Subject: Driverless pallet stacker for our hire fleet

Good morning,

We hire out warehouse trucks by the week, and more and more customers want one that works without a driver. Please design us a driverless pallet stacker. We would take 300 a year. Ours get knocked about, are repaired in our depots with hand tools, and go onto the lorry by crane from a single hook. That hook is rated 1,000 kg, so the truck with its battery may weigh no more.

It must lift 1,400 kg, centred 600 mm ahead of the fork face, through 3,000 mm in 25 s or less, up to twenty times an hour. The pallets are 1,000 mm wide and 1,200 mm deep, entered from the narrow side and open underneath. The entry is 100 mm high and 750 mm wide between the outer blocks, with a 150 mm block in the middle. Some loads sit up to 100 mm off centre.

The floors are level, dusty and indoors, at about 25 °C, with steps of up to 6 mm at joints. Doors are 2.3 m high and roof beams start at 4.0 m. The truck may be 2.2 m long and 1.0 m wide, and must turn within a 1.75 m radius. On straight runs we need at least 1 m/s.

Our chargers give 24 V and 50 A. We want a full charge within 3 hours, and two hours' work from it. If the power fails with a pallet in the air, one person must be able to bring it down and then tow the truck away. It has to comply with ISO 3691-4.

We are aiming for a build cost of €15,000, battery included.

Kind regards,
Fleet purchasing

**Design reasoning**

## 1,400 kg on a one-tonne truck

The load weighs 13.7 kN and stands 600 mm ahead of the fork face. A counterbalanced truck can't hold it within these limits. Forks for a 1,200 mm pallet leave about 1,050 mm of body. Even with an axle right under the fork face, the load tips with 1,400 × 0.6 = 840 kg m, while 1,000 kg centred in that body holds 525 kg m. Legs outside a 1,000 mm pallet would make the truck wider than 1.0 m.

The pallets are open underneath, so two legs lie under the forks and the load stands between the axles. The load axle is 715 mm ahead of the fork face and the drive axle 520 mm behind it. With the truck's centre of gravity about 155 mm behind the face, the load axle carries (1,400 × 1,120 + 880 × 365) / 1,235 = 1,530 kg.

## A leg inside each fork

Each fork is 180 mm wide, 61 mm deep and 1,150 mm long. The pair measures 670 mm across, with tops at 85 mm when lowered. Two 20 mm spars inside each fork carry the bending and leave 128 mm for a 107 mm leg, 10.5 mm a side.

With the load 100 mm off centre, one fork takes 1,400 × (1/2 + 100/490) = 986 kg, or 9.7 kN. The spars are 69 mm deep at the heel and have 30,400 mm³ together after their bevels, so 9.7 kN × 600 mm gives 191 MPa. A central load gives 136 MPa. Both stay below the 345 MPa at which S355 of this thickness yields.

A leg is a welded box of 12 mm rails and 15 mm plates, 53 mm deep. Its worst load is 10.3 kN at 755 mm from the mast's foot. Over 44,600 mm³ that is 174 MPa. How many lifts the welds of forks and legs will last isn't shown, and has to be worked out before release.

Each leg stands on two 85 mm polyurethane rollers in a rocking bogie. The worst roller carries 525 kg of its rated 600. The rollers are 110 mm apart and rock ±4°, so they follow a 7.7 mm step. Windows in the forks let them through.

## Three metres of lift under a 2.3 m door

A single-stage mast would stand over 3 m tall. Three stages would add uprights and rollers that the doors don't call for. Two stages stand 2,070 mm closed and 3,570 mm raised.

Two cylinders push the inner mast up 1,500 mm, and leaf chains double that at the forks. One central cylinder would need a 57 mm bore and would all but fill the 70 mm between the sensor box and the height encoder, so the cylinders stand outside the uprights.

With about 130 kg of carriage and 137 kg of inner mast, they must push 2 × 1,530 + 137 = 3,197 kg, or 31.4 kN. Two 40 mm bores need 12.5 MPa for that and are rated 33.9 kN at 13.5 MPa. A pump of 10.6 l/min raises the mast at 70 mm/s, so 3,000 mm takes 21 s. The power is 31.4 kN × 0.07 m/s = 2.2 kW, from a 3 kW motor. Each 30 mm rod has 1,563 mm free at full lift and buckles at about 33 kN, against 15.7 kN. A chain breaks at 49 kN and carries 7.5 kN, or 10.9 kN if the chains alone resist an off-centre load.

All four uprights are one rolled channel, 100 × 45 mm with 15 mm walls. The outer ones see up to 111 MPa, and I estimate 140 MPa at their heads, where the front flange is cut away for the top roller. At the head of the inner mast, cylinders and sheaves are 180 mm apart, which makes a couple of 15 kN × 180 mm = 2.7 kN m a side. The uprights take most of it, and the top tie roughly a third. That bends the tie's 42 × 30 mm with 143 MPa, and the uprights' thrust, 1.8 kN on an arm of 148 mm, adds 30 MPa. The tie bows back to clear the crane's sling, which twists its ends with less than 60 MPa. S355 carries that without yielding, but the tie's welds need the same fatigue sum as the forks'.

The tracks are the tight spot. A carriage roller carries 13.7 kN × 663 mm / (2 × 340 mm) = 13.4 kN, about 14 kN with the carriage's weight. On 25 mm of tread that presses the track with about 770 MPa. I estimate that S355 starts to roll out at 820 MPa, which would leave about 6%, and nothing for off-centre loads. The uprights, with their horns and lips, are therefore S460. It is dearer to buy and weld, but by the same estimate holds 820 × 460 / 355 = 1,060 MPa.

## One wheel drives and steers

The load rollers can't steer, so the truck must turn about a point on their axle line. Two fixed drive wheels at the rear would scrub. One 230 mm wheel that steers ±90° lets the truck pivot about the middle of the load axle.

Rolling takes about 2,280 kg × 9.81 × 0.02 = 450 N, or 51 N m at the wheel. The 1.25 kW motor gives 113 N m through a bought 26:1 gearbox, at 1.2 m/s. Turning the wheel on the spot takes at most about 0.7 × 7.4 kN × 75 mm / √8 = 137 N m. The steering motor gives 165 N m through 80:1 and a 5:1 gear pair, and 330 N m at peak. A sealed slewing ring carries the unit. Two sprung castors steady the rear.

The ring and the steering motor's posts sit in one 20 mm plate, machined loose and bolted in, so no weld can shift the gears' 153 mm centre distance.

## People around it

A safety scanner looks rearward through a slot in the steel skirt, and a contact edge runs round the skirt's foot. No safety scanner covers the flanks or the path ahead of the forks. The safety controller therefore allows 1.2 m/s only up to 5° of steering, and 0.15 m/s beyond 30°. Forks first, or with the forks above 300 mm, the limit is 0.3 m/s. Even that can crush someone against a rack, so both flanks and the forks' path need safety scanners that see past a carried pallet; their places and cost have to be worked out. The model that follows doesn't have these scanners yet, and its release has to wait for them.

## Heat, cables and hoses

The drives and the controls sit on two 12 mm aluminium plates, in heat paste on the steel bulkhead. Two filtered fans blow down over them. The carriage cable runs over a pulley beside one sheave, and a 20 N spring keeps it taut. The traction leads make a slack loop over the steering axis. One hose reaches a tee, which feeds both cylinder feet. A burst valve in each foot closes at 12 l/min, or 0.32 m/s at the forks.

## Made 300 times a year

An injection mould for a cover over a metre high would weigh heavily on €15,000 a truck. The ABS cover is vacuum-formed instead, which asks for 1° of draft on its sides. The lower side panels are separate, so a knock costs a panel and not the cover.

Chassis, legs and carriage are cut plate, welded: laser-cut for most, plasma-cut for the 30 to 50 mm pieces. Uprights are sawn, most pins and cylinder parts turned, and the two steering gears hobbed. Gearbox, motors, power pack, slewing ring, rollers, battery and most of the electronics are bought.

## Assembly and depot work

The chassis and outer mast are welded first. Wheels, electrics, drive unit and cylinders follow. The carriage goes into the inner mast, and both hang into the outer mast through notches at its top. Power pack, deck, battery, skirt and cover come last.

In the depot, a bogie can be swapped once its threaded dowels are pulled, its set screws loosened and its pivot pin pushed out, and the battery slides out to the right with the lower panels and the cover off. A lifting eye stands on the crossbar over the centre of gravity.

## Check against the email

- **Load and lift:** met on paper, 1,400 kg through 3,000 mm; the welds' fatigue is still to be worked out, and the tracks, pressed with 770 of an estimated 1,060 MPa, are to be tested. Sideways stability on the 490 mm roller track is to be tested on a tilt platform.
- **Lift time and rate:** met, 21 s. Twenty lifts take 12% of an hour, and the pump motor is rated 15%.
- **Off-centre loads:** to be tested. The structure stays below yield, with its fatigue still to be worked out, but a roller then carries about 19 kN and presses its track with about 900 MPa, and a side roller is estimated at 990 MPa. Regular off-centre work would wear tracks of S355; those of S460 hold an estimated 1,060 MPa. That leaves the side rollers 7% between two estimates, so their tracks are to be tested.
- **Pallets:** met. The forks take 670 of the 750 mm, leave 310 mm for the 150 mm block, and stand 85 mm high, or 89 mm at a rocked roller, in the 100 mm entry. The forks don't fit pallets 800 mm wide.
- **Steps of 6 mm:** missed when a full load starts against a square step. The two leading load rollers then need about 2 × 3.75 kN × 0.6 = 4.5 kN, and the drive wheel pushes with 270 N m / 115 mm = 2.3 kN at most. The computer then backs the truck off and takes the step at 0.3 m/s, whose 103 J exceed the climb's 15 kN × 3 mm = 45 J. Rolling over the step is to be tested. On a step down, castors with too little travel would briefly lift the drive wheel, and that wheel alone brakes. They need 7 mm, 6 for the step and 1 for tyre wear, and have 8. Over each castor lie five 1 mm shims, which come out one by one as the drive tyre wears. A raised load may lean further on so much travel, so the tilt test is to be done on these castors. A rocked roller stands nearly 4 mm above lowered forks, so the computer raises them 40 mm for travel.
- **Doors and beams:** met, 2,090 mm with the forks raised 40 mm for travel, and 3,570 mm at full lift.
- **Length, width, turning:** met, 1,980 mm, 895 mm and 715 + 830 = 1,545 mm.
- **Speed:** met at 1.2 m/s with the power unit leading; missed forks first, at 0.3 m/s, until the scanners there can stop it from 1 m/s.
- **Mass and hook:** mass met, 880 kg; lifting to be tested. The lowered mast's top tie passes 151 mm above the eye, so the hook needs a sling. With its edge only 4 mm behind the eye's middle, the tie would rub on the sling, and a chafed sling can drop the truck. The edge therefore stands 45 mm behind, which leaves 25 mm beside a sling 40 mm wide. The eye is to be proof-tested.
- **Charging:** met on paper, 130 Ah / 50 A = 2.6 h.
- **Two hours' work:** to be tested. Twenty lifts, half an hour's driving and the electronics use about 1.1 kWh an hour with the motors at rated power, before losses, from 3.1 kWh.
- **Power failure:** a hex key through the cover opens a lowering valve, at an estimated 0.1 m/s; to be tested. Towing means taking the cover off to latch the brake open. That one person can do it isn't shown: the model has no towing point yet, nor a means to steer the drive wheel without current, and needs both.
- **Dust and heat:** to be tested. I estimate 57 °C at the drives in hard duty, and 73 °C with both fans dead.
- **ISO 3691-4:** missed forks first, where nothing detects a person; the rest is to be tested. The unscanned sides stay an open hazard until they have their scanners too.
- **Hand-tool repairs:** to be tested in a depot. The bogies' axles are pressed in place, so new load rollers take a press. Spare bogies are therefore supplied whole for the depots to swap, and worn ones go to a workshop that has a press. Pressed mast rollers would need a puller, so they slide onto their stubs by hand, and the uprights' webs keep them there.
- **€15,000:** not costed, so not shown to be met; parts and labour, with the missing scanners, have to be priced. The formed cover, the single mast section, the cut plate and the bought drive serve it.

design.py (build123d, millimetres) builds the pieces and their assembly, and ends with product, the parts list, where each made piece names the folder of its shop programs. Part 1 of 5:

FILE: design.py
"""Driverless 1.4 t pallet stacker. x runs across the truck, y toward the fork tips from the fork face, z up from the floor."""

import functools
import math

from build123d import *


# ---- Truck
LENGTH, WIDTH, PAYLOAD, LIFT = 1980, 895, 1400, 3000
STROKE = LIFT // 2  # the chains double the cylinders' stroke
SIDES = (1, -1)  # right, then left
PLAY = 0.3  # in the slots of plates that are welded together
EDGE_BREAK = 0.3  # the chamfer that the programs put on cut edges that a hand meets
TURN_SPEEDS = ((5, 1.2), (15, 0.6), (30, 0.3), (90, 0.15))  # up to that steering angle, the m/s that the safety controller allows

# ---- Forks and carriage
FORK_L, FORK_W, FORK_D, FORK_TOP, FORK_X, FORK_T, FORK_R = 1150, 180, 61, 85, 245, 6, 8
FORK_Z, FORK_SEAM, NOSE_L = FORK_TOP - FORK_D, 230, 150
NOSE_TAPER, NOSE_R, NOSE_TIP, NOSE_Z, NOSE_T = 8, 45, 40, 48, 5
WINDOW_W, WINDOW_L = 80, 170
SPAR_T, SPAR_TOP, SPAR_L = 20, FORK_TOP - FORK_T - FORK_R, FORK_L - NOSE_L
HEEL_L, HEEL_Z, HEEL_RUN, SHANK_TOP, SHANK_REAR = 100, 16, 200, 320, -33  # each spar is one piece with its shank, and deepest at the heel
SPAR_BEVEL = 4  # on both lower edges: one takes the weld to the fork's flank, the other leads the fork over its leg
TIP_SENSOR_D, TIP_SENSOR_Z, PALLET_SENSOR_Z = 18, 63, 120
BACK_X, BACK_TOP, BACK_T = FORK_X + FORK_W // 2 - FORK_T, 455, 20
SPAR_X = (FORK_X - FORK_W // 2 + FORK_T, BACK_X - SPAR_T)  # where the inner and the outer spar begin
CHEEK_X, CHEEK_T, CHEEK_BAND, CHEEK_Z, CHEEK_FOOT, CHEEK_SEAMS, CHEEK_SEAM = 440, 30, 25, 65, 200, (166, 198), 3
CHEEK_IN, CHEEK_HEEL = 360, 390  # the cheek carries the fork's outer spar past the notch for the leg
TORCH_R = 2  # the torch leaves the tip of a cheek's window round
CHEEK_PIN_X, CHEEK_PIN_D, CHEEK_PIN_L = 402, 14, 100
ROLLER_PLATE_X, ROLLER_PLATE_T, CARRIAGE_ROLLERS = 239, 15, (128, 468)
LUG_Z, LUG_T = 185, 25
FORK_CABLE_X, FORK_CABLE_Y, FORK_CABLE_Z, FORK_TUBE_D, FORK_TUBE_L, TUBE_WALL = 189, -50, 102, 6, 850, 1
JUNCTION_X, JUNCTION_Z, JUNCTION_W, JUNCTION_H, JUNCTION_D = -80, 160, 90, 80, 60
WIRE_X, WIRE_Y, WIRE_LUG_Z = 80, -75, 430
SPRING_LUG_Z, SPRING_D, SPRING_WIRE, SPRING_COILS, SPRING_FREE, SPRING_L = 130, 16, 1.6, 45, 100, 150  # keeps the mast cable taut with 20 N, and gives with the chains
GRIP_D, GRIP_BAIL, GRIP_L = 12, 26, 20

# ---- Legs and load rollers
LEG_W, LEG_Z, LEG_H, LEG_END, RAIL_T = 107, 24, 53, 810, 12  # the spars pass a leg with 10.5 a side
LEG_TOP, LEG_GAP = LEG_Z + LEG_H, LEG_W - 2 * RAIL_T
LEG_PLATE_T, LEG_PLATE_END, INNER_RAIL_TOP = 15, 605, 71  # the fork's conduit passes over the inner rail
LEG_BEVEL, GUSSET_T, GUSSET_CLIP = 8, 15, 15  # grooves for the welds along a leg; a gusset beside it props the mast's foot
LOAD_AXLE, LOAD_D, LOAD_W, TANDEM = 715, 85, 60, 110
LOAD_HUB, PIVOT_Z, AXLE_D, AXLE_END, LINK_T, LINK_W, SHIM_T, BUSH_D = 65, 48, 20, 16, 10, 38, 1, 23
ROCK, ROCK_AT, ROCK_PIN_D, ROCK_PIN_L, ROCK_HOLE = 4, -28, 10, 22, 14  # a pin in a wide hole ends the bogie's rocking
ROCK_SEAT = ROCK_PIN_D - 0.02  # reamed under size, since nothing but its fit holds that pin in the rail
SEAT_N7 = 0.015  # a seat for an outer ring that turns is so much smaller
B6204, B6002, B3206 = (20, 47, 14), (15, 32, 9), (30, 62, 23.8)  # bore, outside, width

# ---- Body: half width at y = 0, rear end, radius of the rear, radius of the corners
DRAFT = 1  # the sides close in toward the rear, so that the cover leaves its tool
BODY, SKIRT = (397, -773, 850, 90), (412, -800, 870, 95)
COVER_T, COVER_Z, COVER_FRONT, COVER_EDGE_R = 4, 190, -188, 24
KNEE_Y, KNEE_Z, KNEE_R, TOP_SLOPE, TOP_DRAFT = -350, 1284, 150, 16, 2
SHOULDER_Z, SHOULDER_R, SHOULDER_LEAN = 1122, 1100, 28
TOP_FRONT, TOP_CUT_Z, TRIM_R, CORNER_DEPTH, CREASE_DEPTH, TAIL_D = -266, 1271, 5, 34, 1, 2.5
COVER_TRIM = [(-180, 1142), (-240, 1252), (TOP_FRONT + 2, TOP_CUT_Z + 2, TRIM_R)]  # the front corner, cut back
REAR_SCREWS, SIDE_SCREWS = (229, 1077), [(-558, 1100), (-371, 1118), (-218, 1037), (-218, 596)]
SONAR_Z, SONAR_HOLE, COVER_HOLE, SLEEVE_D, SLEEVE_FLANGE, SLEEVE_LIP = 751, 38, 10, 8, 14, 1  # the cover grows with heat in its wide holes
PANEL_X, PANEL_FRONT, PANEL_R, SEAM_Z, SEAM_SLOPE, SEAM_GAP = 241, -237, 62, 246, 23.3, 2
CUP_Y, CUP_Z, CUP_TURN, CUP_HOLE, CUP_L = -293, 238, 50, 36, 12
SKIRT_T, SKIRT_Z, SKIRT_TOP, SKIRT_FRONT = 4, 50, 204, -62
SLOT_L, SLOT_TOP, SLOT_BOTTOM, SLOT_END_Z, SLOT_END_D = 780, 156, 118, 147, 10
SKIRT_SCREWS, SKIRT_SCREW_Z, BOSS_BORE, BOSS_FLOOR = (-392, -203), 161, 18, 4
BUMPER_Z, BUMPER_TOP, BUMPER_REAR_R, BUMPER_R, BUMPER_WAIST, BUMPER_FRONT = 46, 84, 900, 200, 8, -85
GUARD_X, GUARD_Y, GUARD_T, GUARD_TOP, GUARD_NOTCH_Z, GUARD_NOTCH_R = 410, -154, 3, 1084, 243, 29
DASH_X, DASH_Y, DASH_W, DASH_L, DASH_T = -285, -535, 70, 205, 2
STOP_AT, KEY_AT, GAUGE_AT, BUTTON_HOLE = -68, -18, 52, 22.5  # along the dash; 22 mm panel devices
LASER_Y, LASER_TOP, LASER_D, LASER_CAP = -227, 1336, 64, 84
LASER_FOOT, LASER_BODY, LASER_H, LASER_HOLES = 9, 54, 60, 50
SERVICE_Y, SERVICE_Z, SERVICE_W, SERVICE_H, SERVICE_R = -385, 985, 240, 90, 12  # a window in the left side, well behind the mast
SERVICE_X, SERVICE_T, SERVICE_LAP = 362, 3, 15  # its panel lies so deep that the cover slides over what it carries
CHARGE_D, ISOLATOR_D, SOCKET_DEPTH = 36, 50, 60
SERVICE_HOLES = {"isolator": (-75, ISOLATOR_D + 0.5), "charge": (-2, CHARGE_D + 0.5), "pendant": (52, BUTTON_HOLE), "reset": (94, BUTTON_HOLE)}  # along the panel
FAN_X, FAN_Y, FAN_S, FAN_T, FAN_HOLES, FAN_BORE, FAN_FLANGE, FAN_HUB = 160, -232, 80, 25, 71.5, 76.4, 4, 35  # two fans under the deck blow on the controls
FILTER_T, FILTER_H = 3, 8

# ---- Chassis
BULK_Y, BULK_T, BULK_X, BULK_TOP = -140, 10, 390, 1200
BULK_REAR = BULK_Y - BULK_T
FRAME_T, FRAME_Z, FRAME_REAR = 8, 35, -615
FRAME_IN = COVER_T + FRAME_T  # from the cover's outside to the frame's inside
WALL_Y, WALL_T, DRAIN = -367, 8, 11
TRAY_Z, TRAY_T, HOSE_X, HOSE_WAY = 272, 8, 240, (150, 270, -195)  # hoses and a cable go down through a notch at each side
SHELF_Z, SHELF_T, SHELF_REAR, SHELF_HOLE = 283, 20, -759, 246
SHELF_TOP = SHELF_Z + SHELF_T
DRIVE_ENDS, DRIVE_W, DRIVE_T, DRIVE_HOLE, SEAT_DEPTH = (-135, 240), 270, 20, 186, 3  # the drive plate is machined loose, and bolted on the shelf
DRIVE_SCREW_X, DRIVE_SCREW_Y, DRIVE_PIN_AT, DRIVE_PIN_D = (-110, 110, 215), 110, [(-120, 70), (160, -110)], 8  # from the steering axis
DRIVE_TOP = SHELF_TOP + DRIVE_T
FLOOR_Z, FLOOR_T, POST_W = 80, 8, 50
SCANNER_Y, SCANNER_W, SCANNER_H, SCANNER_HOLES = -735, 100, 80, 70
RISERS, CABLE_HOLE = [(32, -728), (-80, -728)], 20  # scanner and edge cables come up here
CASTOR_X, CASTOR_D, CASTOR_W, CASTOR_TRAIL, CASTOR_H, CASTOR_HOLES, CASTOR_SHIM, CASTOR_SHIMS, SEAT_T = 269, 115, 55, 35, 155, (105, 75), 1, 5, 12
DECK_T, DECK_X, DECK_TOP, DECK_REAR, DECK_FRONT, DECK_SCREWS, DECK_SCREW_Z = 3, 376, 1270, -330, -180, (-300, -100, 100, 300), 1170
STAY_T, STAY_W, STAY_Z, STAY_SCREW_X, STAY_SCREW_Y = 6, 50, 205, 13, -310

# ---- Drive unit: its axis, wheel, gearbox, slewing ring, motor and steering gear
DRIVE_Y, WHEEL_D, WHEEL_W, WHEEL_BOLTS = -520, 230, 75, 80
AXLE_Z = WHEEL_D / 2
LAY_X, HELICAL_RATIO, BEVEL_RATIO = 70, 4, 6.5
SLEW_Z, SLEW_H, SLEW_BORE, SLEW_OD, SLEW_RACE, SLEW_IN, SLEW_OUT, SLEW_BOLTS = 278, 28, 115, 240, 178, 139, 217, 8
RING_Z, SLEW_SEAT = SLEW_Z + SLEW_H, SLEW_OD + 0.1
MODULE, RING_TEETH, PINION_TEETH, BACKLASH = 3, 85, 17, 0.15
RING_HUB, RING_HUB_H, RING_FACE, RING_SINK, RING_SINK_D = 166, 23, 20, 11, 14
PINION_X, PINION_Z, PINION_FACE, PINION_HUB, PINION_HUB_H = MODULE * (RING_TEETH + PINION_TEETH) / 2, 327, 22, 40, 12
SHAFT_D, KEY_W, KEY_L, KEY_SINK, KEYWAY_TO = 20, 6, 25, 3.5, 12.8  # DIN 6885 for a 20 mm shaft
MOTOR_Z = RING_Z + RING_HUB_H + RING_FACE
MOTOR_D, MOTOR_L, MOTOR_BOLTS, BRAKE_BOLTS, BRAKE_L, ENCODER_BOLTS = 150, 205, 180, 112, 48.4, 72
BRAKE_FLANGE = 5  # the disc's steel counter face
BRAKE_Z = MOTOR_Z + MOTOR_L + BRAKE_FLANGE
STEER_SPACER, STEER_T, STEER_HOLES, STEER_POSTS = 40, 10, 72, [(0, 62), (0, -62), (62, 0)]
POST_D, POST_BORE, POST_SEAT, POST_SEAT_L, STEER_PILOT = 20, 8.5, 12, 6, 60  # spigots in H7 seats set the gears' centre distance
STEER_Z = DRIVE_TOP + STEER_SPACER
FLAG_R, FLAG_TURN, END_PIN_R, END_PIN_TURN, END_PIN_D, END_PIN_L = 117, 33, 138, 117, 30, 28

# ---- Mast
PROFILE, WALL, FLANGE = 100, 15, 45
OUTER_X, OUTER_Y, MAST_Z, OUTER_TOP = 350, BULK_Y + PROFILE / 2, 92, 1990
CHANNEL_TOP, HORN_BEVEL = 1810, 12  # an outer upright is too long for the mill, so its top is a horn of the same channel, welded on right through and ground flush
NOTCH_Z, NOTCH_R = 1840, 20  # from here up the front flange is milled away, for the top roller and to hang the inner mast in
INNER_X, INNER_Y, INNER_TOP = OUTER_X - FLANGE - 3, -73, 2005  # the back of the inner channel
LIP_W, LIP_Z, LIP_BEVEL, FOOT_X = 30, 241, 6, 205
ROLLER_D, ROLLER_W, ROLLER_EDGE, ROLLER_RACE, TOP_ROLLER, LOW_ROLLER = 69.6, 28, 1.5, 47, 1965, 128  # 14 kN on 25 mm of tread press the track with 770 MPa
SIDE_ROLLER_D, SIDE_ROLLER_W, SIDE_ROLLER_PIN, SIDE_ROLLER_AT = 22, 14, 8, 18.3  # it stands 1.3 proud of the main roller, and runs on the web
STUB_D, STUB_SPIGOT, STUB_COLLAR, STUB_STAND, STUB_L, STUB_BORE, STUB_FLOOR = 35, 30, 45, 3, 27, 28, 8
SPIGOT_FIT, SPIGOT_END, SPIGOT_GROOVE = 0.05, 10, 8  # a spigot is tight in its hole, and its coned end leaves a deep groove for the weld
PEG_D, PEG_AT, PEG_L = 4, 9, 6  # a peg turns the side roller along its track
ROLLER_SHIM = 0.5  # shims behind a roller set its side play
CLIP_T, CLIP_SLOT, CLIP_GROOVE, CLIP_LAND = 1.5, 1.6, 28.6, 2.2  # DIN 471 for a 30 mm shaft
CLIP_62, CLIP_32 = (65, 2.15, 2, 5.5, 7.3, 8.1), (33.7, 1.3, 1.2, 3.2, 5.4, 6.6)  # DIN 472: the groove and its width; the ring's thickness, back, lugs and gap
LOW_TIE_Z, LOW_TIE_X, LOW_TIE_H, LOW_TIE_T = 250, 290, 100, 12
BAR_Z, BAR_T, BAR_Y, BAR_X, BAR_SCREW_X, BAR_SCREW_Z = 1745, 50, -213, 352, 257, 28
BAR_TOP = BAR_Z + BAR_T
EYE_W, EYE_H, EYE_HOLE, EYE_BAND, EYE_T, EYE_Y = 80, 76, 50, 12, 20, -145
CAP_X, CAP_Y, CAP_T, CAP_OUT, CAP_BEVEL, CAP_SEAM = 245, -146, 40, 400, 16, 3
TIE_Z, TIE_T, TIE_Y, TIE_W = 2022, 30, -242, 42
CROWN_X, CROWN_W, CROWN_Y, CROWN_L, CROWN_T = 290, 62, -100, 75, 25
CHAIN_X, SHEAVE_Y, SHEAVE_Z, CHAIN_R, CHAIN_D = 200, -113, 1927, 50, 18
SHEAVE_D, SHEAVE_W, SHEAVE_GROOVE, ARM_X, ARM_T, ARM_H = 106, 37, 22, 220, 15, 90
SHEAVE_BACK_W, SHEAVE_BACK_R = 65, 4
KEEPER_Y, KEEPER_D, KEEPER_L, CABLE_KEEPER_T, CABLE_KEEPER_Z = -143, 18, 38, 8, 1974
SHEAVE_PIN_D, SHEAVE_COLLAR, SHEAVE_TAP_L = 30, 40, 18
PULLEY_X, PULLEY_D, PULLEY_W, PULLEY_ROOT, PULLEY_GROOVE, PULLEY_RECESS = -146, 102, 28, 84, 18, 62
ANCHOR_D, ANCHOR_L, ANCHOR_THREAD, ANCHOR_HEAD, ANCHOR_HEAD_L, ANCHOR_SLOT, ANCHOR_PIN = 16, 180, 140, 28, 30, 7, 171
ANCHOR_Z, LOW_ANCHOR_Z, ANCHOR_PIN_D, LINK_TOP = 1695, 140, 8, 199
CHAIN_PIN, LINK_PACK = 7.94, 6.6  # leaf chain BL622: its pins, and its two inner plates
SHIELD_X, SHIELD_Z, SHIELD_TOP, SHIELD_T, SHIELD_SCREWS, SHIELD_SCREW_Y = 293, 1202, 1688, 2, (1270, 1447, 1624), -126
SHIELD_HOLE_X, SHIELD_HOLE_Z, SHIELD_SLOT = 326, 1510, (28, 1275, 1395)
LIMIT_X, LIMIT_Y, CLIP_AT = 268, -184, (-240, -188)
P_CLIP_D, P_CLIP_W, P_CLIP_T, P_CLIP_LINER, P_CLIP_BEND, P_CLIP_HOLE = 6, 12, 0.8, 1.5, 1.5, 5.3  # P-clip: its cable, band, rubber and screw hole
P_CLIP_HX, P_CLIP_END, P_CLIP_RUN, P_CLIP_ARC, P_CLIP_WIDE, P_CLIP_LEGS = 11.5, 17.5, 4, 275, 14.4, 1.8
MAST_CABLE_X, MAST_CABLE_Y, MAST_TUBE_D, MAST_TUBE_Z, MAST_TUBE_L = OUTER_X - FLANGE - 5, -135, 10, 1155, 625

# ---- Hydraulics
CYL_X, CYL_Y, CYL_D, CYL_BORE, ROD_D = 380, -82, 50, 40, 30
FOOT_H, PORT_Z, PORT_TURN, OIL_WAY = 50, 22, 12, 10
BLEED_D, BLEED_Z, BLEED_R, BLEED_THREAD = 3, 38, 10, 8
PORT_D, PORT_PITCH, PORT_L, PORT_CORE, PORT_DEPTH, PORT_FACE, PORT_FLAT = 16.66, 1.337, 15, 15.5, 27.5, 21.5, 30  # G 3/8
BONDED_LIP, BONDED_BORE, BONDED_D, BONDED_T = 17.28, 19.63, 23.8, 2.03  # bonded seal G 3/8
HEAD_Z, HEAD_D, HEAD_FLANGE, SLEEVE_L, SOCKET_L, BREATHER_Z, BREATHER_D = 1844, 56, 59, 76, 36, 47, 4
LEAD_IN, THROAT_D, MOUTH_D = 15, 40.6, 41  # two cones, in the head and in the tube's mouth, close the seal's lip as the piston goes in
GLAND_THREAD, GLAND_PITCH, GLAND_IN, GLAND_H, PISTON_L, PISTON_TAP_L, SPANNER_D = 45, 1.5, 18, 22, 48, 20, 4
STOP_D, STOP_WALL, STOP_L = 35, 2, 200  # the stop tube keeps the seal in the honed bore, and piston and gland apart as guides
PISTON_TOP = HEAD_Z + SLEEVE_L - GLAND_IN - STOP_L - STROKE  # lowered, the piston stands 4 over the foot
CLAMP_Z, CLAMP_H, CLAMP_W, CLAMP_T, CLAMP_WRAP, CLAMP_SCREWS, SADDLE_H = 1691, 50, 98, 3, 140, (82, 24), 30
PACK_X, PACK_Y, PACK_BASE, PACK_HOLES, TEE_Z = -262, -565, 190, 160, 630
TANK_H, VALVE_BLOCK_H, PUMP_MOTOR_H, PUMP_BOLTS, PUMP_FLANGE = 320, 70, 250, 110, 8
VALVE_AT, VALVE_THREAD = (-32, TANK_H + 35), 22
HAND_VALVE_AT, HAND_VALVE_THREAD = (32, TANK_H + 35), 16  # in the block's left face; a key reaches it through a hole in the cover
TEE_W, TEE_H, GAUGE_PORT, GAUGE_PORT_X = 90, 45, 13.16, 28  # G 1/4 for the pressure sensor

# ---- Electrics: the battery, and the units on the plates as x, z, width, height, depth and rows of studs (capitals) and plugs
BATTERY_W, BATTERY_D, BATTERY_H, BATTERY_Y, BATTERY_Z = 660, 170, 290, WALL_Y + 2, TRAY_Z + TRAY_T  # with the cover off, it slides out through the right side frame
BATTERY_LUGS = [(s * (BATTERY_W / 2 + 20), BATTERY_Y + BATTERY_D / 2) for s in SIDES]
REEL_Z, REEL_W, REEL_HOLES, REEL_CABLE_X = 150, 90, 110, 170
PLATE_W, PLATE_Z, PLATE_TOP, PLATE_T = 660, 680, 972, 12  # the drives' plate lies flat on the bare bulkhead, in heat paste
CONTROL_Z, CONTROL_TOP = 978, 1112  # so does a plate of its own for the controls
PLATE_SCREW_AT, CONTROL_SCREW_AT = [(115, 695), (315, 695), (150, 852), (315, 852)], [(315, 995), (315, 1095)]  # on each side
PLATE_FACE = BULK_REAR - PLATE_T
RELIEF_X, RELIEF_Z, RELIEF_OUT, RELIEF_T, RELIEF_POST, RELIEF_TIES, TIE_GRIP = 105, 852, 176, 3, 16, (-55, -27, 0, 27, 55, 82), 8.4  # the rail that takes the pull of the steered leads
UNITS = {
    "Main fuse": (240, 915, 150, 100, 35, ("aux key traction pump steering", "OUT IN")),
    "Line contactor": (257, 765, 90, 120, 60, ("IN", "coil", "OUT")),
    "Contactor": (155, 765, 100, 120, 60, ("STEER PUMP", "DRIVE IN", "coil")),
    "Traction drive": (0, 765, 200, 150, 70, ("U V W", "RETURN N P", "bus sto encoder chain key")),
    "Pump drive": (-210, 765, 160, 150, 60, ("A B", "P N", "sto key bus")),
    "Steering drive": (65, 915, 170, 100, 45, ("sto bus motor encoder key", "return chain zero supply")),
    "Converter": (-100, 915, 130, 90, 40, ("board safety computer fans", "key return supply")),
    "Safety controller": (-160, 1045, 270, 120, 70, ("stop mode edge scanner height angle link", "pilot pendant valve pump traction steering line", "reset pwm brake supply speed main")),
    "Computer": (95, 1045, 220, 100, 60, ("link gauge laser antenna", "board supply bus battery")),
    "Horn": (255, 1020, 80, 60, 40, ("supply",)),
    "Antenna": (255, 1080, 80, 50, 25, ("lead",)),
}
BOARD_X, BOARD_Z, BOARD_W, BOARD_H, BOARD_T, BOARD_STAND = -245, 915, 130, 90, 1.6, 8
BOARD_HOLES = [(x * (BOARD_W / 2 - 5), y * (BOARD_H / 2 - 5)) for x in SIDES for y in SIDES]
BOARD_PLUGS = {name: (x, 36) for name, x in (("mast", -40), ("limit", -20), ("pressure", 0), ("sonar", 20), ("bus", 40))} | {name: (x, -36) for name, x in (("supply", -40), ("valve", 20), ("horn", 40))}

# ---- Threads and screws
PITCH = {3: 0.5, 4: 0.7, 5: 0.8, 6: 1, 8: 1.25, 10: 1.5, 12: 1.75, 16: 2}
CLEAR = {3: 3.4, 4: 4.5, 5: 5.5, 6: 6.6, 8: 9, 10: 11, 12: 13.5, 16: 17.5}
CAP_HEAD = {3: 5.5, 4: 7, 5: 8.5, 6: 10, 8: 13, 10: 16, 12: 18}  # ISO 4762
BUTTON_HEAD = {4: 7.6, 5: 9.5, 6: 10.5, 8: 14}  # ISO 7380
HEX_HEAD = {10: (16, 6.4), 12: (18, 7.5)}  # ISO 4017
NUT_AF, NUT_H, LOCK_NUT_H = 24, 14.8, 8  # ISO 4032 and ISO 4035, M16

UP, DOWN, RIGHT, LEFT, FORE, AFT = (0, 0, 1), (0, 0, -1), (1, 0, 0), (-1, 0, 0), (0, 1, 0), (0, -1, 0)
CUT = Mode.SUBTRACT


# ================================================================ features
def sin(a):
    return math.sin(math.radians(a))


def cos(a):
    return math.cos(math.radians(a))


def tan(a):
    return math.tan(math.radians(a))


def circle_of(d, count, first=0):
    return [(d / 2 * cos(first + 360 * k / count), d / 2 * sin(first + 360 * k / count)) for k in range(count)]


def grid(w, h, at=(0, 0)):
    return [(at[0] + x * w / 2, at[1] + y * h / 2) for x in SIDES for y in SIDES]


def both(half):
    """The right half of an outline, and its mirror image."""
    return [*half, *[(-p[0], *p[1:]) for p in reversed(half) if p[0]]]


def outline(corners, plane=Plane.XY):
    """A sketch through corners (x, y) or (x, y, radius)."""
    with BuildSketch() as sketch:
        with BuildLine():
            Polyline(*[c[:2] for c in corners], close=True)
        make_face()
        for c in corners:
            if len(c) > 2:
                fillet(sketch.vertices().sort_by_distance((*c[:2], 0))[0], c[2])
    return plane * sketch.sketch


def plate(corners, t, z=0, mode=Mode.ADD):
    extrude(outline(corners, Plane.XY.offset(z)), amount=t, dir=UP, mode=mode)


def window(x0, x1, y0, y1, r, t):
    plate([(x0, y0, r), (x1, y0, r), (x1, y1, r), (x0, y1, r)], t, mode=CUT)


def turned(profile):
    """Revolves corners (diameter, z) about z."""
    revolve(outline([(d / 2, z) for d, z in profile], Plane.XZ), Axis.Z)


def disc(d, z0, z1, at=((0, 0),), mode=Mode.ADD, plane=Plane.XY):
    with Locations(*[plane.location * Pos(x, y, (z0 + z1) / 2) for x, y in at]):
        Cylinder(d / 2, abs(z1 - z0), mode=mode)


def block(x0, x1, y0, y1, z0, z1, mode=Mode.ADD):
    with Locations(((x0 + x1) / 2, (y0 + y1) / 2, (z0 + z1) / 2)):
        Box(abs(x1 - x0), abs(y1 - y0), abs(z1 - z0), mode=mode)


def holes(d, at, t):
    disc(d, 0, t, at, CUT)


def facing(point, way, across=None):
    """The place at point whose z points along way."""
    return Location(Plane(point, x_dir=across, z_dir=way))


def bore(d, depth, point, way):
    with Locations(facing(point, way) * Pos(0, 0, depth / 2)):
        Cylinder(d / 2, depth, mode=CUT)


def tap_drill(d):
    return round(d - PITCH[d] + 0.001, 1)


def blind_thread(d, depth, point, way):
    """A tapped hole, with the tap drill's hole three pitches deeper."""
    bore(d, depth, point, way)
    bore(tap_drill(d), depth + 3 * PITCH[d], point, way)


def bevel_edge(corners, size, z, way):
    """Takes 45 degrees off an edge of a plate's face at z, which looks up (way = 1) or down; the metal lies to the left of the corners."""
    for a, b in zip(corners, corners[1:]):
        along = Vector(*b) - Vector(*a)
        inward = Vector(-along.Y, along.X).normalized()
        start = Vector(*a, z) - along.normalized()
        wedge = [start + inward * u + Vector(0, 0, way * v) for u, v in ((size + 1, 1), (-1, 1), (-1, -size - 1))]
        extrude(Face(Wire.make_polygon(wedge)), amount=along.length + 2, dir=along.normalized(), mode=CUT)


def keyway(z):
    """The seat for a parallel key on the +x side of a shaft."""
    with BuildSketch(Plane.YZ.offset(SHAFT_D / 2 - KEY_SINK)) as seat:
        with Locations((0, z)):
            SlotOverall(KEY_L, KEY_W, rotation=90)
    extrude(seat.sketch, amount=KEY_W, mode=CUT)


def tooth_gaps(teeth):
    """What the hob takes from a blank: involute teeth at 20 degrees are left, one of them on +x."""
    pitch = MODULE * teeth / 2
    base, tip, root = pitch * cos(20), pitch + 1.1 * MODULE, pitch - 1.25 * MODULE
    involute = lambda r: math.degrees(math.sqrt(max(r * r / base**2 - 1, 0)) - math.acos(min(base / r, 1)))
    half = lambda r: math.degrees((math.pi * MODULE / 2 - BACKLASH) / (2 * pitch)) + involute(pitch) - involute(r)
    foot = root + 0.3 * MODULE
    flank = [(r, half(r)) for r in (foot + (tip - foot) * k / 5 for k in range(6))]
    toe = half(foot) + math.degrees(0.15 * MODULE / root)
    polar = lambda r, a: Vector(r * cos(a), r * sin(a))
    edges = []
    for a in (360 * k / teeth for k in range(teeth)):
        for s in SIDES:
            edges += [Edge.make_line(polar(root, a + s * toe), polar(foot, a + s * half(foot))), Edge.make_spline([polar(r, a + s * h) for r, h in flank])]
        edges += [Edge.make_three_point_arc(*[polar(r, a + b) for b in (low, (low + high) / 2, high)]) for r, low, high in ((tip, -half(tip), half(tip)), (root, toe, 360 / teeth - toe))]
    return Face(Wire.make_circle(tip + MODULE), [Wire(edges)])


class Strip:
    """The middle line of a bent sheet, seen along its bends: runs, and bends as (angle to the left, inside radius)."""

    def __init__(self, t, start, heading, *moves):
        self.t, self.parts, self.length, point = t, [], 0, Vector(*start)
        for move in moves:
            angle, radius = move if isinstance(move, tuple) else (0, 0)
            run = math.radians(abs(angle)) * (radius + t / 2) if angle else move
            self.parts.append((self.length, run, point, heading, angle, radius))
            self.length += run
            point, heading = self.at(self.length)[0], heading + angle

    @classmethod
    def through(cls, t, radius, *corners):
        legs = [Vector(*b) - Vector(*a) for a, b in zip(corners, corners[1:])]
        ways = [math.degrees(math.atan2(leg.Y, leg.X)) for leg in legs]
        turns = [0, *((b - a + 180) % 360 - 180 for a, b in zip(ways, ways[1:])), 0]
        runs = [leg.length - (radius + t / 2) * (tan(abs(a) / 2) + tan(abs(b) / 2)) for leg, a, b in zip(legs, turns, turns[1:])]
        return cls(t, corners[0], ways[0], *[m for run, turn in zip(runs, turns[1:]) for m in (run, (turn, radius))][:-1])

    def at(self, s):
        """The point s along the line, and the way to its left."""
        start, run, point, heading, angle, _ = next((p for p in reversed(self.parts) if p[0] <= s), self.parts[0])
        left = lambda a: Vector(-sin(a), cos(a))
        now = heading + angle * (s - start) / run
        if angle:
            return point + (left(heading) - left(now)) * (run / math.radians(angle)), left(now)
        return point + Vector(cos(heading), sin(heading)) * (s - start), left(heading)

    def edges(self, offset):
        spot = lambda s: self.at(s)[0] + self.at(s)[1] * offset
        return [Edge.make_three_point_arc(spot(s), spot(s + run / 2), spot(s + run)) if angle else Edge.make_line(spot(s), spot(s + run)) for s, run, _, _, angle, _ in self.parts]

    def inside(self, offset=0):
        """The face that the line closes with its chord."""
        edges = self.edges(offset)
        return Face(Wire([*edges, Edge.make_line(edges[0] @ 0, edges[-1] @ 1)]))

    def sheet(self, z0, z1):
        left, right = self.edges(self.t / 2), self.edges(-self.t / 2)
        section = Face(Wire([*left, *right, Edge.make_line(left[0] @ 0, right[0] @ 0), Edge.make_line(left[-1] @ 1, right[-1] @ 1)]))
        extrude(Pos(0, 0, z0) * section, amount=z1 - z0, dir=UP)

    def trim(self, rows):
        """Cuts a band square through the sheet, along rows (s, z0, z1)."""
        frames = []
        for s, z0, z1 in rows:
            point, left = self.at(s)
            frames.append(Wire.make_polygon([point + left * (k * 2 * self.t) + Vector(0, 0, z) for k, z in ((1, z0), (-1, z0), (-1, z1), (1, z1))]))
        add(Solid.make_loft(frames), mode=CUT)

    def pierce(self, d, s, z):
        point, left = self.at(s)
        bore(d, 4 * self.t, point + Vector(0, 0, z) - left * 2 * self.t, left)


def corner_of(shape, flat=0):
    """For a body's plan: how far its rear turns from the middle, and where along the side its corner ends."""
    half, rear, big, small = shape
    side, start = Vector(sin(DRAFT), cos(DRAFT)), Vector(half - small * cos(DRAFT), small * sin(DRAFT) - rear - big)
    along = -start.dot(side) - math.sqrt(start.dot(side) ** 2 - start.length**2 + (big - small) ** 2 + flat**2)
    centre = start + side * along
    return math.degrees(math.atan2(centre.X, -centre.Y) - math.atan(flat / (big - small))), along


def side(s, y, z, inset=0, shape=BODY):
    """A point on the right or left side, inset from its outer face."""
    return Vector(s * (shape[0] + y * sin(DRAFT) - inset * cos(DRAFT)), y * cos(DRAFT) + inset * sin(DRAFT), z)


def outward(s):
    return Vector(s * cos(DRAFT), -sin(DRAFT), 0)


def wrap(shape, inset, front, t=0, flat=0):
    """From the left front round the rear to the right front, at that inset."""
    turn, along = corner_of(shape, flat)
    bend, gap = (90 - DRAFT - turn, shape[3] - inset - t), [flat] * bool(flat)
    return Strip(t, tuple(side(-1, front, 0, inset + t / 2, shape)), DRAFT - 90, front - along, bend, *gap, (2 * turn, shape[2] - inset - t), *gap, bend, front - along)


def plan(shape, inset, front, z=0):
    return Pos(0, 0, z) * wrap(shape, inset, front).inside()


def frame_x(y):
    """Half the width between the side frames."""
    return side(1, y, 0, FRAME_IN).X


# ================================================================ bent sheets, and places that follow from them
ROLL_FLAT = 6  # the straight between two rolled bends
SKIRT_LINE = wrap(SKIRT, 0, SKIRT_FRONT, SKIRT_T, ROLL_FLAT)
PANEL_TURN, PANEL_CORNER = corner_of(BODY, ROLL_FLAT)
PANEL_START = math.degrees(math.asin(PANEL_X / BODY[2]))
PANEL_LINE = {s: Strip(COVER_T, (s * (BODY[2] - COVER_T / 2) * sin(PANEL_START), BODY[1] + BODY[2] - (BODY[2] - COVER_T / 2) * cos(PANEL_START)), 90 - s * (90 - PANEL_START),
                       (s * (PANEL_TURN - PANEL_START), BODY[2] - COVER_T), ROLL_FLAT, (s * (90 - DRAFT - PANEL_TURN), BODY[3] - COVER_T), PANEL_FRONT - PANEL_CORNER) for s in SIDES}
FORK_LINE = Strip.through(FORK_T, FORK_R, *both([((FORK_W - FORK_T) / 2, FORK_Z), ((FORK_W - FORK_T) / 2, FORK_TOP - FORK_T / 2)]))
NOSE_TURN = (90 - NOSE_TAPER, NOSE_R)
NOSE_FLANK = (NOSE_L - NOSE_T / 2 * (1 + sin(NOSE_TAPER)) - (NOSE_R + NOSE_T / 2) * (1 - sin(NOSE_TAPER))) / cos(NOSE_TAPER)
NOSE_X = NOSE_TIP / 2 + (NOSE_R + NOSE_T / 2) * cos(NOSE_TAPER) + NOSE_FLANK * sin(NOSE_TAPER)
NOSE_LINE = Strip(NOSE_T, (NOSE_X, FORK_L - NOSE_L + NOSE_T / 2 * sin(NOSE_TAPER)), 90 + NOSE_TAPER, NOSE_FLANK, NOSE_TURN, NOSE_TIP, NOSE_TURN, NOSE_FLANK)
GUARD_ROOT = side(1, GUARD_Y + GUARD_T, 0, COVER_T).X
GUARD_LINE = {s: Strip.through(GUARD_T, GUARD_T, (s * GUARD_ROOT, GUARD_Y + GUARD_T / 2), (s * (GUARD_X - GUARD_T / 2), GUARD_Y + GUARD_T / 2), (s * (GUARD_X - GUARD_T / 2), SKIRT_FRONT)) for s in SIDES}
SHIELD_Y = BULK_Y - 1.5 * SHIELD_T
SHIELD_LINE = {s: Strip.through(SHIELD_T, SHIELD_T, (s * SHIELD_X, SHIELD_Y), (s * (OUTER_X + SHIELD_T / 2), SHIELD_Y), (s * (OUTER_X + SHIELD_T / 2), SHIELD_SCREW_Y + 12)) for s in SIDES}
DECK_LINE = Strip.through(DECK_T, DECK_T + 1, (BULK_REAR - DECK_T / 2, DECK_SCREW_Z - 20), (BULK_REAR - DECK_T / 2, BULK_TOP), (DECK_FRONT, DECK_TOP - DECK_T / 2), (DECK_REAR, DECK_TOP - DECK_T / 2))
STAY_TOP = DECK_TOP - DECK_T - STAY_T / 2
STAY_LINE = Strip.through(STAY_T, 8, (SHELF_REAR - STAY_T / 2, STAY_Z), (SHELF_REAR - STAY_T / 2, SHOULDER_Z - 12), (DECK_REAR - 15, STAY_TOP), (STAY_SCREW_Y + 20, STAY_TOP))
STRAP_R, STRAP_BEND = (CYL_D + CLAMP_T) / 2, 1.5 * CLAMP_T
STRAP_Y = (STRAP_R + STRAP_BEND) * sin(CLAMP_WRAP / 2) + 4 * cos(CLAMP_WRAP / 2)
STRAP_X = STRAP_R * cos(CLAMP_WRAP / 2) - 4 * sin(CLAMP_WRAP / 2) - STRAP_BEND * (1 - cos(CLAMP_WRAP / 2))
STRAP_LINE = Strip(CLAMP_T, (STRAP_X, -CLAMP_W / 2), 90, CLAMP_W / 2 - STRAP_Y, (-CLAMP_WRAP / 2, CLAMP_T), 4, (CLAMP_WRAP, CYL_D / 2), 4, (-CLAMP_WRAP / 2, CLAMP_T), CLAMP_W / 2 - STRAP_Y)
TRIM_PLANE = Plane((BODY[0], 0, 0), x_dir=(-sin(DRAFT), cos(DRAFT), 0), z_dir=(cos(DRAFT), sin(DRAFT), 0))  # level while the cover lies on its other side
DASH = facing((DASH_X, DASH_Y, KNEE_Z + (DASH_Y - KNEE_Y) * tan(TOP_SLOPE)), (0, -sin(TOP_SLOPE), cos(TOP_SLOPE)), RIGHT)
BUTTONS = [(0, STOP_AT), (0, KEY_AT), (0, GAUGE_AT)]
SERVICE_LEG = SERVICE_H / 2 + SERVICE_LAP
SERVICE_LINE = Strip.through(SERVICE_T, SERVICE_T, *both([(SERVICE_LEG, BODY[0] - SERVICE_X), (SERVICE_LEG, -SERVICE_T / 2)]))
FANS = [(s * FAN_X, FAN_Y) for s in SIDES]


def round_corner(turn):
    """How far along a lower panel its face has turned so many degrees from the rear."""
    start, run, _, _, angle, _ = PANEL_LINE[1].parts[2]
    return start + run * (turn - PANEL_TURN) / angle


def seam(s, gap=0):
    return SEAM_Z + s * tan(SEAM_SLOPE) + gap / cos(SEAM_SLOPE)


def seam_point(s):
    return PANEL_LINE[1].at(s)[0] + Vector(0, 0, seam(s, SEAM_GAP))


def cups(s):
    """The two fastenings of a lower panel: places on its outer face."""
    point, left = PANEL_LINE[s].at(round_corner(CUP_TURN))
    return [facing(side(s, CUP_Y, CUP_Z), outward(s), UP), facing(point - left * s * COVER_T / 2 + Vector(0, 0, CUP_Z), left * -s, UP)]


def side_opening():
    """The opening for a lower panel as it is cut from the side, in the trim plane."""
    line = [tuple(TRIM_PLANE.to_local_coords(seam_point(s)))[:2] for s in (*map(round_corner, (40, 52, 64, 76, 89)), PANEL_LINE[1].length + SEAM_GAP)]
    return [(line[0][0], COVER_Z - 20), (*line[0], TRIM_R), *line[1:-1], (*line[-1], PANEL_R + SEAM_GAP), (line[-1][0], COVER_Z - 20)]


def rear_opening():
    """The same opening as it is cut from the rear, in x and z."""
    line = [(seam_point(s).X, seam_point(s).Z) for s in (-SEAM_GAP, *map(round_corner, (PANEL_TURN, 36, 47, 58)))]
    return [(line[0][0], COVER_Z - 20), (*line[0], PANEL_R + SEAM_GAP), *line[1:-1], (*line[-1], TRIM_R), (line[-1][0], COVER_Z - 20)]


def front_corner():
    return [*COVER_TRIM, (COVER_TRIM[-1][0], KNEE_Z + 15), (BULK_REAR, KNEE_Z + 15), (BULK_REAR, COVER_TRIM[0][1])]


def service_window():
    """Its corners, along the side and up."""
    return [(SERVICE_Y + y, SERVICE_Z + z, SERVICE_R) for y, z in both([(SERVICE_W / 2, -SERVICE_H / 2), (SERVICE_W / 2, SERVICE_H / 2)])]


def crease():
    """The groove that carries the seam on to the front: its two ends, along the side and up."""
    return [(PANEL_FRONT - back, seam(PANEL_LINE[1].length - back, SEAM_GAP)) for back in (95, 0)]


def rear_crease():
    """The same at the seam's rear end: points on the cover's outer face."""
    return [seam_point(s) - PANEL_LINE[1].at(s)[1] * COVER_T / 2 for s in (0, 45)]


# ================================================================ covers
def cover_hull(inset, front, bottom):
    """The cover as one solid, at that inset from its outer face."""
    knee = (KNEE_Y + inset * sin((TOP_SLOPE + TOP_DRAFT) / 2), KNEE_Z - inset * cos((TOP_SLOPE + TOP_DRAFT) / 2) / cos((TOP_SLOPE - TOP_DRAFT) / 2))
    shoulder = lambda z: (BODY[1] + inset / cos(SHOULDER_LEAN) + (z - SHOULDER_Z) * tan(SHOULDER_LEAN), z)
    with BuildPart() as hull:
        extrude(plan(BODY, inset, 0, bottom), amount=KNEE_Z + 100, dir=UP)
        top = [(-900, 0), (front, 0), (front, knee[1] + (front - knee[0]) * tan(TOP_DRAFT)), (*knee, KNEE_R - inset), (-900, knee[1] - (knee[0] + 900) * tan(TOP_SLOPE))]
        extrude(outline(top, Plane.YZ), amount=WIDTH / 2, both=True, mode=Mode.INTERSECT)
        revolve(outline([shoulder(SHOULDER_Z - 20), shoulder(KNEE_Z + 40), (-900, KNEE_Z + 40), (-900, SHOULDER_Z - 20)], Plane.YZ), Axis((0, BODY[1] + SHOULDER_R, 0), UP), mode=CUT)
        rim = [e for e in hull.edges() if e.bounding_box().min.Z > SHOULDER_Z - 20 and e.bounding_box().min.Y < front - 1 and not (e.geom_type == GeomType.LINE and abs(e.tangent_at().X) > 0.99)]
        fillet(rim, COVER_EDGE_R - inset)
    return hull.part


def make_cover():
    with BuildPart() as cuts:
        extrude(outline(side_opening(), TRIM_PLANE), amount=150, both=True)
        extrude(outline(rear_opening(), Plane.XZ.offset(600)), amount=200, dir=AFT)
        extrude(outline(front_corner(), TRIM_PLANE), amount=CORNER_DEPTH, both=True)
        with BuildSketch(Plane(side(1, 0, 0), x_dir=(sin(DRAFT), cos(DRAFT), 0), z_dir=outward(1))):
            with BuildLine(mode=Mode.PRIVATE) as groove:
                Line(*crease())
            SlotCenterPoint(groove.line @ 0.5, groove.line @ 1, SEAM_GAP)
        extrude(amount=CREASE_DEPTH, both=True)
    with BuildPart() as service:
        extrude(outline(service_window(), TRIM_PLANE), amount=CORNER_DEPTH, both=True)
    start, end = rear_crease()
    with BuildPart() as tail:
        with BuildSketch(Plane.XZ) as section:
            with Locations((0, (end - start).length / 2)):
                SlotCenterToCenter((end - start).length, TAIL_D, rotation=90)
            split(bisect_by=Plane.YZ)
        revolve(section.sketch, Axis.Z)
    with BuildPart() as cover:
        add(cover_hull(0, COVER_FRONT, COVER_Z))
        add(cover_hull(COVER_T, COVER_FRONT + 30, COVER_Z - 40), mode=CUT)
        for cut in (facing(start, end - start) * tail.part, cuts.part):
            add([cut, cut.mirror(Plane.YZ)], mode=CUT)
        block(-WIDTH / 2, WIDTH / 2, TOP_FRONT, 0, TOP_CUT_Z, KNEE_Z + 20, CUT)
        for z, d in (*[(z, COVER_HOLE) for z in REAR_SCREWS], (SONAR_Z, SONAR_HOLE)):
            bore(d, 10, (0, BODY[1] - 2, z), FORE)
        for s in SIDES:
            for y, z in SIDE_SCREWS:
                bore(COVER_HOLE, 10, side(s, y, z, -2), -outward(s))
        disc(BUTTON_HOLE, -10, 2, BUTTONS, CUT, Plane(DASH))
        add(service.part.mirror(Plane.YZ), mode=CUT)
        bore(BUTTON_HOLE, 10, side(-1, PACK_Y + HAND_VALVE_AT[0], SHELF_TOP + HAND_VALVE_AT[1], -2), -outward(-1))
    return cover.part


def lower_panel(s):
    line = PANEL_LINE[s]
    with BuildPart() as panel:
        line.sheet(COVER_Z, seam(line.length + 20))
        line.trim([(at, seam(at), seam(at) + 400) for at in range(-20, int(line.length) + 40, 20)])
        for at in (0, line.length):
            fillet(panel.edges().sort_by(lambda e: (e.center() - line.at(at)[0] - Vector(0, 0, seam(at))).length)[0], PANEL_R)
        for cup in cups(s):
            disc(CUP_HOLE, -3 * COVER_T, COVER_T, mode=CUT, plane=Plane(cup))
    return panel.part


def make_right_panel():
    return lower_panel(1)


def make_left_panel():
    return lower_panel(-1)


CUP = [(CLEAR[6], 0), (CUP_HOLE - 1.5, 0), (CUP_HOLE - 0.5, 0.5), (CUP_HOLE - 0.5, CUP_L), (CUP_HOLE + 5, CUP_L), (CUP_HOLE + 5, CUP_L + 1.5), (28, CUP_L + 1.5), (28, 3), (CLEAR[6], 3)]


def make_panel_cup():
    with BuildPart() as cup:
        turned(CUP)
    return cup.part


def make_dash():
    with BuildPart() as dash:
        plate(both([(DASH_W / 2, -DASH_L / 2, 10), (DASH_W / 2, DASH_L / 2, 10)]), DASH_T)
        holes(BUTTON_HOLE, BUTTONS, DASH_T)
    return dash.part


SKIRT_MIDDLE = SKIRT_LINE.length / 2
SLOT_ENDS = [SKIRT_MIDDLE - SLOT_L / 2, *[part[0] for part in SKIRT_LINE.parts[2:6]], SKIRT_MIDDLE + SLOT_L / 2]  # two thin posts stay where the rolled radii meet
SLOT_SPANS = list(zip(SLOT_ENDS[::2], SLOT_ENDS[1::2]))


def slot_edge(at, z):
    """The height, so far along the skirt, of the slot's edge that lies at z in the middle."""
    return z + (SLOT_END_Z + math.copysign(SLOT_END_D / 2 - 0.5, z - SLOT_END_Z) - z) * (2 * (at - SKIRT_MIDDLE) / SLOT_L) ** 2


def make_skirt():
    with BuildPart() as skirt:
        SKIRT_LINE.sheet(SKIRT_Z, SKIRT_TOP)
        for a, b in SLOT_SPANS:  # the scanner looks through this slot
            SKIRT_LINE.trim([(at, slot_edge(at, SLOT_BOTTOM), slot_edge(at, SLOT_TOP)) for at in (a + (b - a) * k / 12 for k in range(13))])
        for s in SIDES:
            SKIRT_LINE.pierce(SLOT_END_D, SKIRT_MIDDLE + s * SLOT_L / 2, SLOT_END_Z)
            for y in SKIRT_SCREWS:
                bore(BOSS_BORE, 2 * SKIRT_T, side(s, y, SKIRT_SCREW_Z, -2, SKIRT), -outward(s))
        SKIRT_LINE.pierce(10, SKIRT_MIDDLE + RISERS[1][0], SKIRT_Z + 15)  # the contact edge's lead
    return skirt.part


BOSS_L = SKIRT[0] - BODY[0] - SKIRT_T + COVER_T

BOSS = [(CLEAR[8], 0), (27, 0), (28, 0.5), (28, BOSS_L), (BOSS_BORE, BOSS_L), (BOSS_BORE, BOSS_FLOOR), (CLEAR[8], BOSS_FLOOR)]


def make_skirt_boss():
    with BuildPart() as boss:
        turned(BOSS)
    return boss.part


def make_contact_edge():
    turn = math.degrees(math.asin((WIDTH / 2 - BUMPER_R) / (BUMPER_REAR_R - BUMPER_R)))
    moves = [(turn, BUMPER_REAR_R), (90 + BUMPER_WAIST - turn, BUMPER_R), 100, (-BUMPER_WAIST, BUMPER_R), 450]
    end = Strip(0, (0, FORK_L - LENGTH), 0, *moves)
    start = end.at(end.length)[0]
    line = Strip(0, (-start.X, start.Y), -90, *moves[:0:-1], (2 * turn, BUMPER_REAR_R), *moves[1:])
    with BuildPart() as edge:
        extrude(Pos(0, 0, BUMPER_Z) * line.inside(), amount=BUMPER_TOP - BUMPER_Z, dir=UP)
        block(-WIDTH, WIDTH, BUMPER_FRONT, 100, 0, 100, CUT)
        fillet(edge.edges().filter_by(Axis.Z).group_by(Axis.Y)[-1], 25)
        chamfer(edge.edges().group_by(Axis.Z)[-1], 19)
        fillet(edge.edges().group_by(Axis.Z)[0], 8)
        extrude(SKIRT_LINE.inside(-SKIRT_T / 2), amount=100, dir=UP, mode=CUT)
    return edge.part


def side_guard(s):
    with BuildPart() as guard:
        GUARD_LINE[s].sheet(SKIRT_TOP + PLAY, GUARD_TOP)
        fillet(guard.edges().group_by(Axis.Y)[-1].sort_by(Axis.Z)[-1], 22)
        with BuildSketch(Plane.YZ.offset(s * GUARD_X)):  # the notch in its front edge
            with Locations((SKIRT_FRONT, GUARD_NOTCH_Z)):
                SlotCenterToCenter(26, 2 * GUARD_NOTCH_R)
        extrude(amount=2 * GUARD_T, both=True, mode=CUT)
    return guard.part


def make_right_guard():
    return side_guard(1)


def make_left_guard():
    return side_guard(-1)


def make_deck():
    with BuildPart() as deck:
        DECK_LINE.sheet(-DECK_X, DECK_X)
        for d, at in ((LASER_BODY + 0.5, [(LASER_Y, 0)]), (FAN_BORE, [(y, x) for x, y in FANS]), (CLEAR[4], [hole for x, y in FANS for hole in grid(FAN_HOLES, FAN_HOLES, (y, x))]),
                      (CLEAR[5], grid(LASER_HOLES, LASER_HOLES, (LASER_Y, 0))), (CLEAR[6], [(STAY_SCREW_Y, s * STAY_SCREW_X) for s in SIDES])):
            for y, x in at:
                bore(d, DECK_T, (y, DECK_TOP, x), AFT)
        for x in DECK_SCREWS:
            bore(CLEAR[8], DECK_T, (BULK_REAR, DECK_SCREW_Z, x), LEFT)
    return deck.part


def make_service_panel():
    half = SERVICE_W / 2 + SERVICE_LAP
    edge = [(frame_x(SERVICE_Y + z) - SERVICE_X, z) for z in (-half, half)]
    with BuildPart() as panel:  # z runs along the truck; the edges of its two flanges follow the side frame, and are welded to it
        SERVICE_LINE.sheet(-half, half)
        extrude(outline([*edge, (BODY[0], half), (BODY[0], -half)], Plane.YZ), amount=SERVICE_H, both=True, mode=CUT)
        for at, d in SERVICE_HOLES.values():
            bore(d, SERVICE_T, (0, 0, at), AFT)
    return panel.part


def make_stay():
    with BuildPart() as stay:
        STAY_LINE.sheet(-STAY_W / 2, STAY_W / 2)
        for d, z, x in (*[(6, z, 0) for z in REAR_SCREWS], (30.5, SONAR_Z, 0), *[(CLEAR[6], SHELF_Z + SHELF_T / 2, s * STAY_SCREW_X) for s in SIDES]):
            bore(d, STAY_T, (SHELF_REAR, z, x), LEFT)
        for s in SIDES:
            bore(6, STAY_T, (STAY_SCREW_Y, DECK_TOP - DECK_T, s * STAY_SCREW_X), AFT)
    return stay.part


# ================================================================ chassis
PLATE_SCREWS, CONTROL_SCREWS, RELIEF_SCREWS = both(PLATE_SCREW_AT), both(CONTROL_SCREW_AT), both([(RELIEF_X, RELIEF_Z)])
BULK_TAPS = {8: [*[(x, DECK_SCREW_Z) for x in DECK_SCREWS], *PLATE_SCREWS, *CONTROL_SCREWS],
             6: [(0, TEE_Z + s * 25) for s in SIDES], 5: [(WIRE_X + s * REEL_HOLES / 2, REEL_Z) for s in SIDES]}
MAST_CABLE_Z = CONTROL_TOP + 16


def make_bulkhead():
    inner, outer, port = FORK_X - LEG_W / 2 - PLAY, FORK_X + LEG_W / 2 + PLAY, MAST_Z + PORT_Z
    with BuildPart() as bulkhead:
        plate(both([(inner, LEG_Z), (inner, INNER_RAIL_TOP), (inner + RAIL_T, INNER_RAIL_TOP), (inner + RAIL_T, LEG_TOP), (outer, LEG_TOP), (outer, LEG_Z), (BULK_X, LEG_Z),
                    (BULK_X, port - 20), (OUTER_X, port - 20, 6), (OUTER_X, port + 20, 6), (BULK_X, port + 20), (BULK_X, BULK_TOP)]), BULK_T)
        for s in SIDES:
            window(s * MAST_CABLE_X - 6, s * MAST_CABLE_X + 6, MAST_CABLE_Z - 15, MAST_CABLE_Z + 20, 5, BULK_T)
        holes(CABLE_HOLE, [(REEL_CABLE_X, REEL_Z)], BULK_T)
        holes(BUTTON_HEAD[6] + 3.5, RELIEF_SCREWS, BULK_T)  # room for two screw heads behind the drives' plate
        for d, at in BULK_TAPS.items():
            holes(d, at, BULK_T)
    return bulkhead.part


def make_side_frame():
    front = BULK_REAR - 0.2  # its edge stands square to the drafted side
    left, right, sill, lintel = BATTERY_Y - 3, BATTERY_Y + BATTERY_D + 4, BATTERY_Z - 2, BATTERY_Z + BATTERY_H + 8  # the battery's way out
    head = SERVICE_Z - SERVICE_H
    with BuildPart() as frame:  # both sides are one piece; the service window is used on the left
        plate([(FRAME_REAR, FRAME_Z), (front, FRAME_Z), (front, BULK_TOP), (DECK_FRONT, 1248, 10), (KNEE_Y, 1248, 50), (FRAME_REAR, 1170, 20)], FRAME_T)
        plate([(-560, 345, 50), (left, 345, 10), (left, sill, 5), (right, sill, 5), (right, lintel, 10), (-250, lintel, 10), (-250, head, 50), (-560, head, 50)], FRAME_T, mode=CUT)
        plate(service_window(), FRAME_T, mode=CUT)
        holes(CUP_HOLE + 2, [(CUP_Y, CUP_Z)], FRAME_T)
        holes(6, SIDE_SCREWS, FRAME_T)
        holes(8, [(y, SKIRT_SCREW_Z) for y in SKIRT_SCREWS], FRAME_T)
    return frame.part


def make_cup_pad():
    with BuildPart() as pad:
        plate([(x, y, 5) for x, y in both([(28, -28), (28, 28)])], FRAME_T)
        holes(6, [(0, 0)], FRAME_T)
    return pad.part


def make_corner_post():
    with BuildPart() as post:
        block(FLOOR_Z + FLOOR_T - CUP_Z, SHELF_Z - CUP_Z, -POST_W / 2, POST_W / 2, 0, FRAME_T)
        holes(6, [(0, 0)], FRAME_T)
    return post.part


def make_cross_wall():
    with BuildPart() as wall:
        plate(both([(frame_x(WALL_Y - WALL_T), LEG_Z), (frame_x(WALL_Y - WALL_T), SHELF_Z)]), WALL_T)
    return wall.part


def make_tray():
    inner, outer, deep = HOSE_WAY
    with BuildPart() as tray:
        plate(both([*[(frame_x(y), y) for y in (WALL_Y, BULK_REAR)], (outer, BULK_REAR), (outer, deep, 15), (inner, deep, 15), (inner, BULK_REAR)]), TRAY_T)
        holes(DRAIN, [(0, (WALL_Y + BULK_REAR) / 2)], TRAY_T)  # drain
        holes(10, BATTERY_LUGS, TRAY_T)
    return tray.part


CASE_TAPS, SLEW_TAPS, MOTOR_TAPS = circle_of(SLEW_IN, SLEW_BOLTS, 22.5), circle_of(SLEW_OUT, SLEW_BOLTS, 22.5), circle_of(MOTOR_BOLTS, 4, 45)
POSTS = [(PINION_X + x, y) for x, y in STEER_POSTS]
DRIVE_SCREWS = [(x, s * DRIVE_SCREW_Y) for x in DRIVE_SCREW_X for s in SIDES]
END_PINS = [(END_PIN_R * cos(END_PIN_TURN), DRIVE_Y + s * END_PIN_R * sin(END_PIN_TURN)) for s in SIDES]
SHELF_DRAINS = [(s * 310, -420) for s in SIDES]


def make_shelf():
    with BuildPart() as shelf:
        extrude(plan(BODY, FRAME_IN, WALL_Y), amount=SHELF_T, dir=UP)
        block(-WIDTH / 2, WIDTH / 2, SHELF_REAR - 10, SHELF_REAR, 0, SHELF_T, CUT)
        for d, at in ((SHELF_HOLE, [(0, 0)]), (12, DRIVE_SCREWS), (DRIVE_PIN_D, DRIVE_PIN_AT)):
            holes(d, [(x, DRIVE_Y + y) for x, y in at], SHELF_T)
        holes(CABLE_HOLE, RISERS, SHELF_T)
        holes(DRAIN, SHELF_DRAINS, SHELF_T)
        holes(8, grid(PACK_HOLES, PACK_HOLES, (PACK_X, PACK_Y)), SHELF_T)
        for s in SIDES:
            blind_thread(6, 14, (s * STAY_SCREW_X, SHELF_REAR, SHELF_T / 2), FORE)
    return shelf.part


def make_drive_plate():
    left, right = DRIVE_ENDS
    with BuildPart() as mount:  # it carries the slewing ring and the steering gear, so that no weld lies between their seats
        plate([(x, y * DRIVE_W / 2, 15) for x, y in ((left, -1), (right, -1), (right, 1), (left, 1))], DRIVE_T)
        holes(DRIVE_HOLE, [(0, 0)], DRIVE_T)
        holes(SLEW_SEAT, [(0, 0)], SEAT_DEPTH)  # centres the slewing ring
        holes(8, SLEW_TAPS + POSTS, DRIVE_T)
        disc(POST_SEAT, DRIVE_T - POST_SEAT_L, DRIVE_T, POSTS, CUT)
        holes(CLEAR[12], DRIVE_SCREWS, DRIVE_T)
        holes(DRIVE_PIN_D, DRIVE_PIN_AT, DRIVE_T)
    return mount.part


def make_rear_floor():
    with BuildPart() as floor:
        extrude(plan(SKIRT, SKIRT_T + 1, FRAME_REAR), amount=FLOOR_T, dir=UP)
        holes(300, [(0, DRIVE_Y)], FLOOR_T)  # the drive unit and the castors swing here
        holes(220, [(s * CASTOR_X, DRIVE_Y) for s in SIDES], FLOOR_T)
        holes(CABLE_HOLE, RISERS[1:], FLOOR_T)
        holes(CLEAR[6], [(s * SCANNER_HOLES / 2, SCANNER_Y) for s in SIDES], FLOOR_T)
    return floor.part
